**Neutral terminal bar for small panelboards**

**Who needs it and why**
- Panel builders and electricians need one point where the neutral or earth conductors of a small panelboard are joined.
- Planned volume is 50,000 a year.

**What it must do**
- Join five copper conductors, any one of which may be the feed.
- Take 14 AWG (solid, or seven 0.615 mm strands, 2.08 mm² in all) up to stranded 4 AWG, 5.9 mm across.
- Let each wire be fitted and removed separately, from either long side. Tools reach the bar only from the front. Electricians carry flat screwdrivers with 3/16 and 1/4 in blades.
- Need no joint compound.

**Electrical duty**
- 85 A continuous, with the connections no more than 50 K above the surrounding air.
- A fault of 10 kA for three cycles at 60 Hz, with the connections still sound afterwards.
- Connector tests to UL 486A-486B.

**Where it fits**
- On existing supports with two fixing points 47.5 mm apart.
- The installer fixes it from the front with No. 10 fillister head screws (4.83 mm shank, 7.95 mm head) or M5 socket head screws (8.5 mm head).
- Room on the support: 65 mm long and 10 mm wide. Nothing may stand more than 20 mm above the support with all terminals open.
- Mass: 40 g at most, because the supports are light mouldings.

**Environment**
- Dry, closed panel on circuits up to 600 V. The panel supplies the insulation, finger protection and breaker.

**Cost**
- Factory cost of US$3 or less, complete. Processes and suppliers are open.

## Design

**Five thick wires between two fixed screws**

The fixing points are 47.5 mm apart and five 4 AWG wires, each 5.9 mm across, have to fit between them. The mounting heads also take room: an M5 head reaches 4.25 mm from its centre. This spacing settles the way of clamping.

| Option | Room needed | Verdict |
|---|---|---|
| Wire beside a 6.35 mm screw, under a washer | Pitch 5.9 + 6.35 = 12.3 mm; four pitches are 49 mm | Longer than the fixing span |
| Separate clamping cage per wire, 1.5 mm walls | 5 × 8.9 = 44.5 mm; 1.5 mm left at each end | Fouls the mounting heads |
| Wire through a cross port, screw straight down on it | Neighbours share one wall | Fits, with one moving piece per wire |

I take the third. Dividing the span into six gives a pitch of 7.92 mm. Between an M5 head and the next wire screw that leaves 7.92 − 4.25 − 3.18 = 0.5 mm. A pitch of 8.2 mm would thicken the walls, but the end screws would then touch the M5 heads.

All five ports are alike, so any one takes the feed. The row of ports also runs on through the two mounting positions, making seven.

**The webs set the metal**

The port is 6.25 mm, which passes the 5.9 mm wire with 0.35 mm to spare. The web between ports is then 1.67 mm thick and 7.9 mm deep, about 13.1 mm² after tapping.

I rate the screws at 3.5 N m on 6 and 4 AWG, and 2.26 N m on smaller wire. With a nut factor of 0.2, the thrust is 3.5 / (0.2 × 0.00635) = 2.8 kN. With neighbouring clamps tight, each inner web carries half of two thrusts: 2,760 / 13.1 = 210 MPa.

Current meets its narrowest section at a tapped port. The floor and the two thin walls beside the thread leave 19.4 mm², close to the 21.2 mm² of a 4 AWG wire.

| Bar metal | Web at 210 MPa | Three-cycle fault in 19.4 mm² |
|---|---|---|
| Hard-drawn copper, R300 | Yield about 260 MPa: holds in plain tension | About 90 K rise |
| Soft copper | Yields | About 90 K |
| Aluminium 6101-T6 | Yield about 170 MPa: yields | About 210 K |
| Brass | Holds | About 290 K |

The copper figure is 10,000² A² × 0.05 s × 22.5 nΩ m / ((19.4 mm²)² × 3.45 J/cm³K). Of the metals that hold in the first column, hard-drawn copper heats far less; a 4 AWG wire itself rises about 70 K by the same sum. It also takes copper wire bare, without compound.

The webs are not proved yet. They reach yield at a nut factor of about 0.16, which dry screws can scatter down to, and beside an empty port they bend as well. Before release, the thrust at 3.5 N m must be measured and the bending of webs and floor worked out. If either yields, the torque must come down or the bar be made wider.

**How wide and how tall**

The bar is 57.2 × 7.9 × 11.2 mm. At 7.9 mm wide, the wall beside each 6.35 mm thread is 0.78 mm; at 7 mm it would be 0.3 mm. Filling the available room with a 10 × 13 mm section would relieve the webs. It takes 66 g of stock instead of 45 g, though, and finishes at about 48 g with longer screws, over the mass limit.

The port centre is 5.0 mm above the base, below mid-height. This leaves 3.1 mm of roof for thread and 1.9 mm of floor. On 4 AWG, at first touch, 1.8 mm of full thread is engaged, or two turns. It strips at about π × 6.35 × 0.875 × 1.78 mm × 150 MPa = 4.7 kN, against 2.8 kN. With the port at mid-height the engaged length would be 1.2 mm and the margin nearly gone.

**Reaching the thinnest wire**

The same screw has to grip seven 0.615 mm strands at the bottom of a 6.25 mm round seat. A 1/4-28 UNF screw, 6.35 mm across, spans the port, so strands cannot slip up beside it. But it is wider than the port, so the thread has to continue down the port walls.

- Full thread ends 3.8 mm above the base. Below it are a run-out one pitch long and a flat drilled step at 2.6 mm.
- The step stays clear of the middle of the seat, which remains round over 4 mm under the screw.
- The screw's point is a shallow dome of 6.35 mm radius, with full thread starting 1.6 mm above the tip.
- In an empty port the dome lands on the step edges with its tip 0.4 mm above the seat. The thread is then still 0.07 mm short of the run-out.
- The space left between dome and seat is about 1.1 mm², less than the wire's 2.08 mm², so the wire is squeezed.

A stock oval-point screw has a shorter point. Its thread would run tight 0.6 to 0.7 mm above the seat and leave more room than the wire fills. A 1/4-20 thread, tapped equally deep with a one-pitch lead, would stop this screw 0.7 mm up. I therefore make a special screw in the fine thread.

The lead angle is atan(0.907 / (π × 5.76)) = 2.9°, well below a friction angle of about 9°, so the thread holds itself.

**Pieces and how they are made**

| Piece | Count | Material | Process | What it asks of the shape |
|---|---|---|---|---|
| Bar | 1 | Copper ETP, hard drawn, bare | Saw drawn bar, drill and tap in three set-ups, tumble | One stock section; round holes only; upright holes chamfered at their mouths |
| Wire screw | 5 | Bolt steel 23MnB4, zinc plated | Cold head, roll thread, slot, harden and temper, plate, bake | No undercuts; chamfered top; straight slot |

The cost aim favours a sawn bar with no plating, housing or pressure plates. Punching ports through 7.9 mm of copper would bulge the 1.67 mm webs, so they are drilled. At 250,000 screws a year, heading tools pay for themselves and the special point costs little extra.

The five tapped holes stop at a flat bottom 8.6 mm down; drilled further, they would cut away the seats. The bottoming tap must have a lead of one pitch at most. The mounting holes are drilled from both faces and chamfered at both, so no burr lifts the base.

Only the printed torque slip is bought in. The mounting screws are the installer's.

**Assembly and first use**

1. Wash the tapping oil off the bar, blow it dry and nest it with the threads upward.
2. Feed five screws, slots upward.
3. Drive each about four turns, leaving 5.1 mm between seat and tip.
4. Check count and height, then pack with the torque slip.

6 AWG enters as delivered; 4 AWG needs one turn back. The screw is still in its thread when its tip clears the port.

**Check against the brief**

| Target | Verdict |
|---|---|
| Five conductors, any as feed | Met: five equal clamps |
| 14 to 4 AWG | Sizes met: 6.25 mm port, 1.1 mm² left over the seat when shut; grip to be tested |
| Wires from either side, tools from the front | Met: through ports, upright slotted screws |
| No joint compound | Met: bare copper on copper |
| 85 A, 50 K rise | To be tested |
| 10 kA, three cycles | About 90 K in the narrowest section; to be tested |
| UL 486A-486B | To be tested once web and floor bending is worked out, including floor, thin thread walls and slot at 3.5 N m |
| Fixings 47.5 mm apart | Met: 47.52 mm, 5.55 mm holes |
| Room 65 × 10 × 20 mm | Met: 57.2 × 7.9 × 17.1 mm with the tips clear of the ports |
| 40 g | Met: 22 g of bar and five 2 g screws, 32 g |
| 600 V, dry panel | The whole bar is live; clearances to be tested in the panel, counted from the raised screws |
| 50,000 a year | Suits stock bar and headed screws; capacity to be confirmed |
| US$3 | Not costed; bar stock, machining, screws and packing must be priced before release. Served by stock bar, one screw type and bare copper |

Threads must be tightened dry. Oiled, with a nut factor of 0.15, 3.5 N m gives 3.7 kN and 280 MPa in the webs, above yield. A stretched web can leave a neutral clamp loose and hot, so the tapping oil is washed off before the screws go in. A printed slip packed with each bar gives the torques, 3.5 N m on 6 and 4 AWG and 2.26 N m on smaller wire, and forbids oil on the threads.

Trade-offs I accept:

- On thin wire the slot sinks into the bar and needs the 3/16 in blade.
- A wire has no depth stop; the installer looks for its end at the far side.
- Nothing stops a screw from being backed right out.
- Wide pan heads do not fit beside the end clamps.

design.py (build123d, millimetres) builds the pieces and their assembly, and ends with product, the parts list, where each made piece names the folder of its shop programs. Its other words: bodies: what moves as one, the first standing still; joints: a tree, each at 0 in the pose drawn; stops: copies that meet at the end of a range; order: each copy with the way it comes from, and how far; show: about six seconds of the product at work; stands: false if it is held, hung or bolted down; mounted: what a wall, door or bench holds; comes_out: pulls right out; part_of: the larger machine; yearly: how many are made in a year; spec: the ratings, loads, sizes and flows of such a product; tools: tool points with their payload.

FILE: design.py
"""Copper neutral terminal bar: five screw clamps for 14 to 4 AWG between two mounting holes."""
from math import sqrt

from build123d import *


# Bar: hard-drawn copper, sawn to length
BAR_L, BAR_W, BAR_H = 57.2, 7.9, 11.2
CORNER_R = 0.4  # long edges, as drawn
END_R = 0.2  # sawn edges, as tumbled
CIRCUITS = 5
PORTS = CIRCUITS + 2  # the end ports cross the mounting holes
PITCH = 7.92
PORT_D = 6.25  # takes stranded 4 AWG, 5.9 across (ASTM B8)
THIN_WIRE_H = 0.5  # stranded 14 AWG (ASTM B8), splayed and pressed flat
PORT_Z = 5.0
MOUNT_D = 5.55  # 7/32 in: for a No. 10 fillister head (ASME B18.6.3) or an M5 socket head (ISO 4762)
MOUNT_SPAN = (PORTS - 1) * PITCH
MOUNT_XS = [-MOUNT_SPAN / 2, MOUNT_SPAN / 2]
SINK_D, SINK_ANGLE = 6.5, 120  # mouths of the upright holes
BASE_SINK_D = 6.0  # leaves no burr on the face that the bar sits on

# Thread: 1/4-28 UNF, ASME B1.1
THREAD_D = 6.35
THREAD_PITCH = 25.4 / 28
TAP_DRILL_D = 5.4
TAP_DEPTH = 8.3  # runs on down the port's walls, so that the screw turns freely until it shuts
TAP_LEAD = THREAD_PITCH  # of a bottoming tap with the shortest chamfer
DRILL_DEPTH = TAP_DEPTH + 0.3  # a step in each wall clears the tap's end, beside the round seat
THREAD_END_Z = BAR_H - TAP_DEPTH + TAP_LEAD  # the lowest full thread

# Wire screw: slotted and headless; its oval point is flatter and reaches further than a stock set screw's
SCREW_L = 9.0
POINT_R, POINT_D = THREAD_D, 5.2  # a shallow dome out to the thread's root, which spares the strands
POINT_L = 1.6
TOP_CHAMFER = 0.6
SLOT_W, SLOT_DEPTH = 1.2, 1.6  # for a 1/4 in blade; on thin wire a 3/16 in one follows the screw into its hole

# As delivered, the screws are about four turns in: 6 AWG passes, and 4 AWG after one turn back
OPENING = 5.1  # from seat to tip
TIP_Z = PORT_Z - PORT_D / 2 + OPENING
SLOT_ANGLES = [90, 0, 25, -25, 30]


def row(count):
    """Places along the bar, a pitch apart and centred."""
    return [(i - (count - 1) / 2) * PITCH for i in range(count)]


def point_rise(r):
    """Height of the point above its tip at radius r: first the dome, then the taper."""
    dome = POINT_R - sqrt(POINT_R**2 - min(r, POINT_D / 2)**2)
    return dome + (POINT_L - dome) * max(2 * r - POINT_D, 0) / (THREAD_D - POINT_D)


def make_bar():
    with BuildPart() as bar:
        with BuildSketch(Plane.YZ):
            RectangleRounded(BAR_W, BAR_H, CORNER_R, align=(Align.CENTER, Align.MIN))
        extrude(amount=BAR_L / 2, both=True)
        fillet(bar.faces().filter_by(Axis.X).edges(), END_R)
        # Wire ports
        with BuildSketch(Plane.XZ):
            with Locations([(x, PORT_Z) for x in row(PORTS)]):
                Circle(PORT_D / 2)
        extrude(amount=BAR_W / 2, both=True, mode=Mode.SUBTRACT)
        # Tapped holes, and the run-out of their threads
        with Locations([(x, 0, BAR_H) for x in row(CIRCUITS)]):
            Hole(TAP_DRILL_D / 2, DRILL_DEPTH)
            CounterSinkHole(THREAD_D / 2, SINK_D / 2, BAR_H - THREAD_END_Z, SINK_ANGLE)
        with Locations([(x, 0, THREAD_END_Z - TAP_LEAD / 2) for x in row(CIRCUITS)]):
            Cone(TAP_DRILL_D / 2, THREAD_D / 2, TAP_LEAD, mode=Mode.SUBTRACT)
        # Mounting holes
        with Locations([(x, 0, BAR_H) for x in MOUNT_XS]):
            CounterSinkHole(MOUNT_D / 2, SINK_D / 2, BAR_H, SINK_ANGLE)
        with Locations([Plane((x, 0, 0), z_dir=(0, 0, -1)) for x in MOUNT_XS]):
            CounterSinkHole(MOUNT_D / 2, BASE_SINK_D / 2, PORT_Z, SINK_ANGLE)
    return bar.part


def make_wire_screw():
    """The origin is the tip of the point."""
    r = THREAD_D / 2
    with BuildPart() as screw:
        with BuildSketch(Plane.XZ):
            with BuildLine():
                dome = RadiusArc((0, 0), (POINT_D / 2, point_rise(POINT_D / 2)), -POINT_R)
                Polyline(dome @ 1, (r, POINT_L), (r, SCREW_L), (0, SCREW_L), (0, 0))
            make_face()
        revolve(axis=Axis.Z)
        chamfer(screw.edges().sort_by(Axis.Z)[-1], TOP_CHAMFER)
        # Slot
        with BuildSketch(Plane.XY.offset(SCREW_L)):
            Rectangle(2 * THREAD_D, SLOT_W)
        extrude(amount=-SLOT_DEPTH, mode=Mode.SUBTRACT)
    return screw.part


if __name__ == "__main__":
    bar, screw = make_bar(), make_wire_screw()
    places = [Location((x, 0, TIP_Z), angle) for x, angle in zip(row(CIRCUITS), SLOT_ANGLES)]
    assembly = Compound(children=[
        Location((0, 0, 0)) * bar,  # Bar-1
        *[place * screw for place in places],  # Wire screw
    ])

# In an empty port the dome lands on the two steps, and leaves less room than 14 AWG fills
STEP_Z = BAR_H - DRILL_DEPTH
LANDING_R = sqrt((PORT_D / 2)**2 - (PORT_Z - STEP_Z)**2)
TRAVEL = TIP_Z + point_rise(LANDING_R) - STEP_Z
SHUT = -round(360 * TRAVEL / THREAD_PITCH)  # degrees, clockwise
ON_THIN_WIRE = -round(360 * (OPENING - THIN_WIRE_H) / THREAD_PITCH)
THREAD_START = point_rise(TAP_DRILL_D / 2)  # where the screw's crests first reach past the tap drill's hole
OUT = round(360 * (BAR_H - TIP_Z - THREAD_START) / THREAD_PITCH)  # the screw leaves its thread
CLAMPS = [(f"clamp {n}", f"Wire screw-{n}", x) for n, x in enumerate(row(CIRCUITS), 1)]

product = {
    "name": "Copper neutral terminal bar, five circuits",
    "yearly": 50000,
    "part_of": "panelboard",
    "stands": False,
    "mounted": ["Bar-1"],
    "pieces": {
        # Ordered hard drawn, EN 13601 R300: the webs bear up to 210 MPa, so soft bar will not do
        # The threads are whole in the roofs of the ports and only partial down their walls
        "Bar": {"folder": "bar", "material": "copper ETP", "finish": "copper",
                "threads": [{"male": False, "d": THREAD_D, "pitch": THREAD_PITCH,
                             "from": [x, 0, BAR_H], "to": [x, 0, THREAD_END_Z]} for x in row(CIRCUITS)]},
        "Wire screw": {"folder": "wire_screw", "material": "bolt steel 23MnB4", "finish": "zinc steel",
                       "threads": [{"male": True, "d": THREAD_D, "pitch": THREAD_PITCH,
                                    "from": [0, 0, THREAD_START], "to": [0, 0, SCREW_L - TOP_CHAMFER]}]},
    },
    "bodies": {"bar": ["Bar-1"], **{clamp: [copy] for clamp, copy, _ in CLAMPS}},
    # The threads lock themselves, at a lead angle of 2.9 degrees
    "joints": [{"name": clamp, "type": "screw", "on": "bar", "moves": clamp, "at": [x, 0, BAR_H], "axis": [0, 0, 1],
                "pitch": THREAD_PITCH, "range": [SHUT, OUT], "comes_out": True} for clamp, _, x in CLAMPS],
    # In use the wire stops the screw; with none, its dome lands before its thread reaches the run-out
    "stops": [{"joint": clamp, "at": SHUT, "between": [copy, "Bar-1"]} for clamp, copy, _ in CLAMPS],
    # The screws are turned in along their threads
    "order": [{"put": ["Bar-1"]},
              {"put": [copy for _, copy, _ in CLAMPS], "from": [0, 0, 1], "travel": SCREW_L}],
    "show": [{"move": {clamp: 360 for clamp, _, _ in CLAMPS}, "seconds": 0.7},
             *[{"move": {clamp: ON_THIN_WIRE}, "seconds": 0.9} for clamp, _, _ in CLAMPS],
             {"move": {clamp: 0 for clamp, _, _ in CLAMPS}, "seconds": 1.2}],
    "spec": {
        "size": [BAR_L, BAR_W, TIP_Z + SCREW_L], "grams": 32,
        # The whole bar is live; insulation, cover and breaker are the panelboard's
        "volts": 600, "amps": 85, "hz": 60, "ka": 10, "watts_lost": 1, "cooling": "AN", "ip": 0,
        "mates": [["Bar-1", f"holes {MOUNT_SPAN:.1f}"],
                  *[["Bar-1", "lug M5", [x, 0, 0], [0, 0, -1]] for x in MOUNT_XS],  # plain fixing holes
                  *[["Bar-1", "wire 14-4 AWG", [x, -BAR_W / 2, PORT_Z], [0, -1, 0]] for x in row(CIRCUITS)]],
        # The wires come out first; they and the mounting screws are the installer's
        "swap": {"pull": [0, 0, 1], "grip": "Bar-1", "release": "two mounting screws", "live": False, "tools": True},
        "loads": [{"joint": clamp, "newton_metres": 3.5} for clamp, _, _ in CLAMPS],  # rated 31 lbf in on 6 to 4 AWG
    },
}
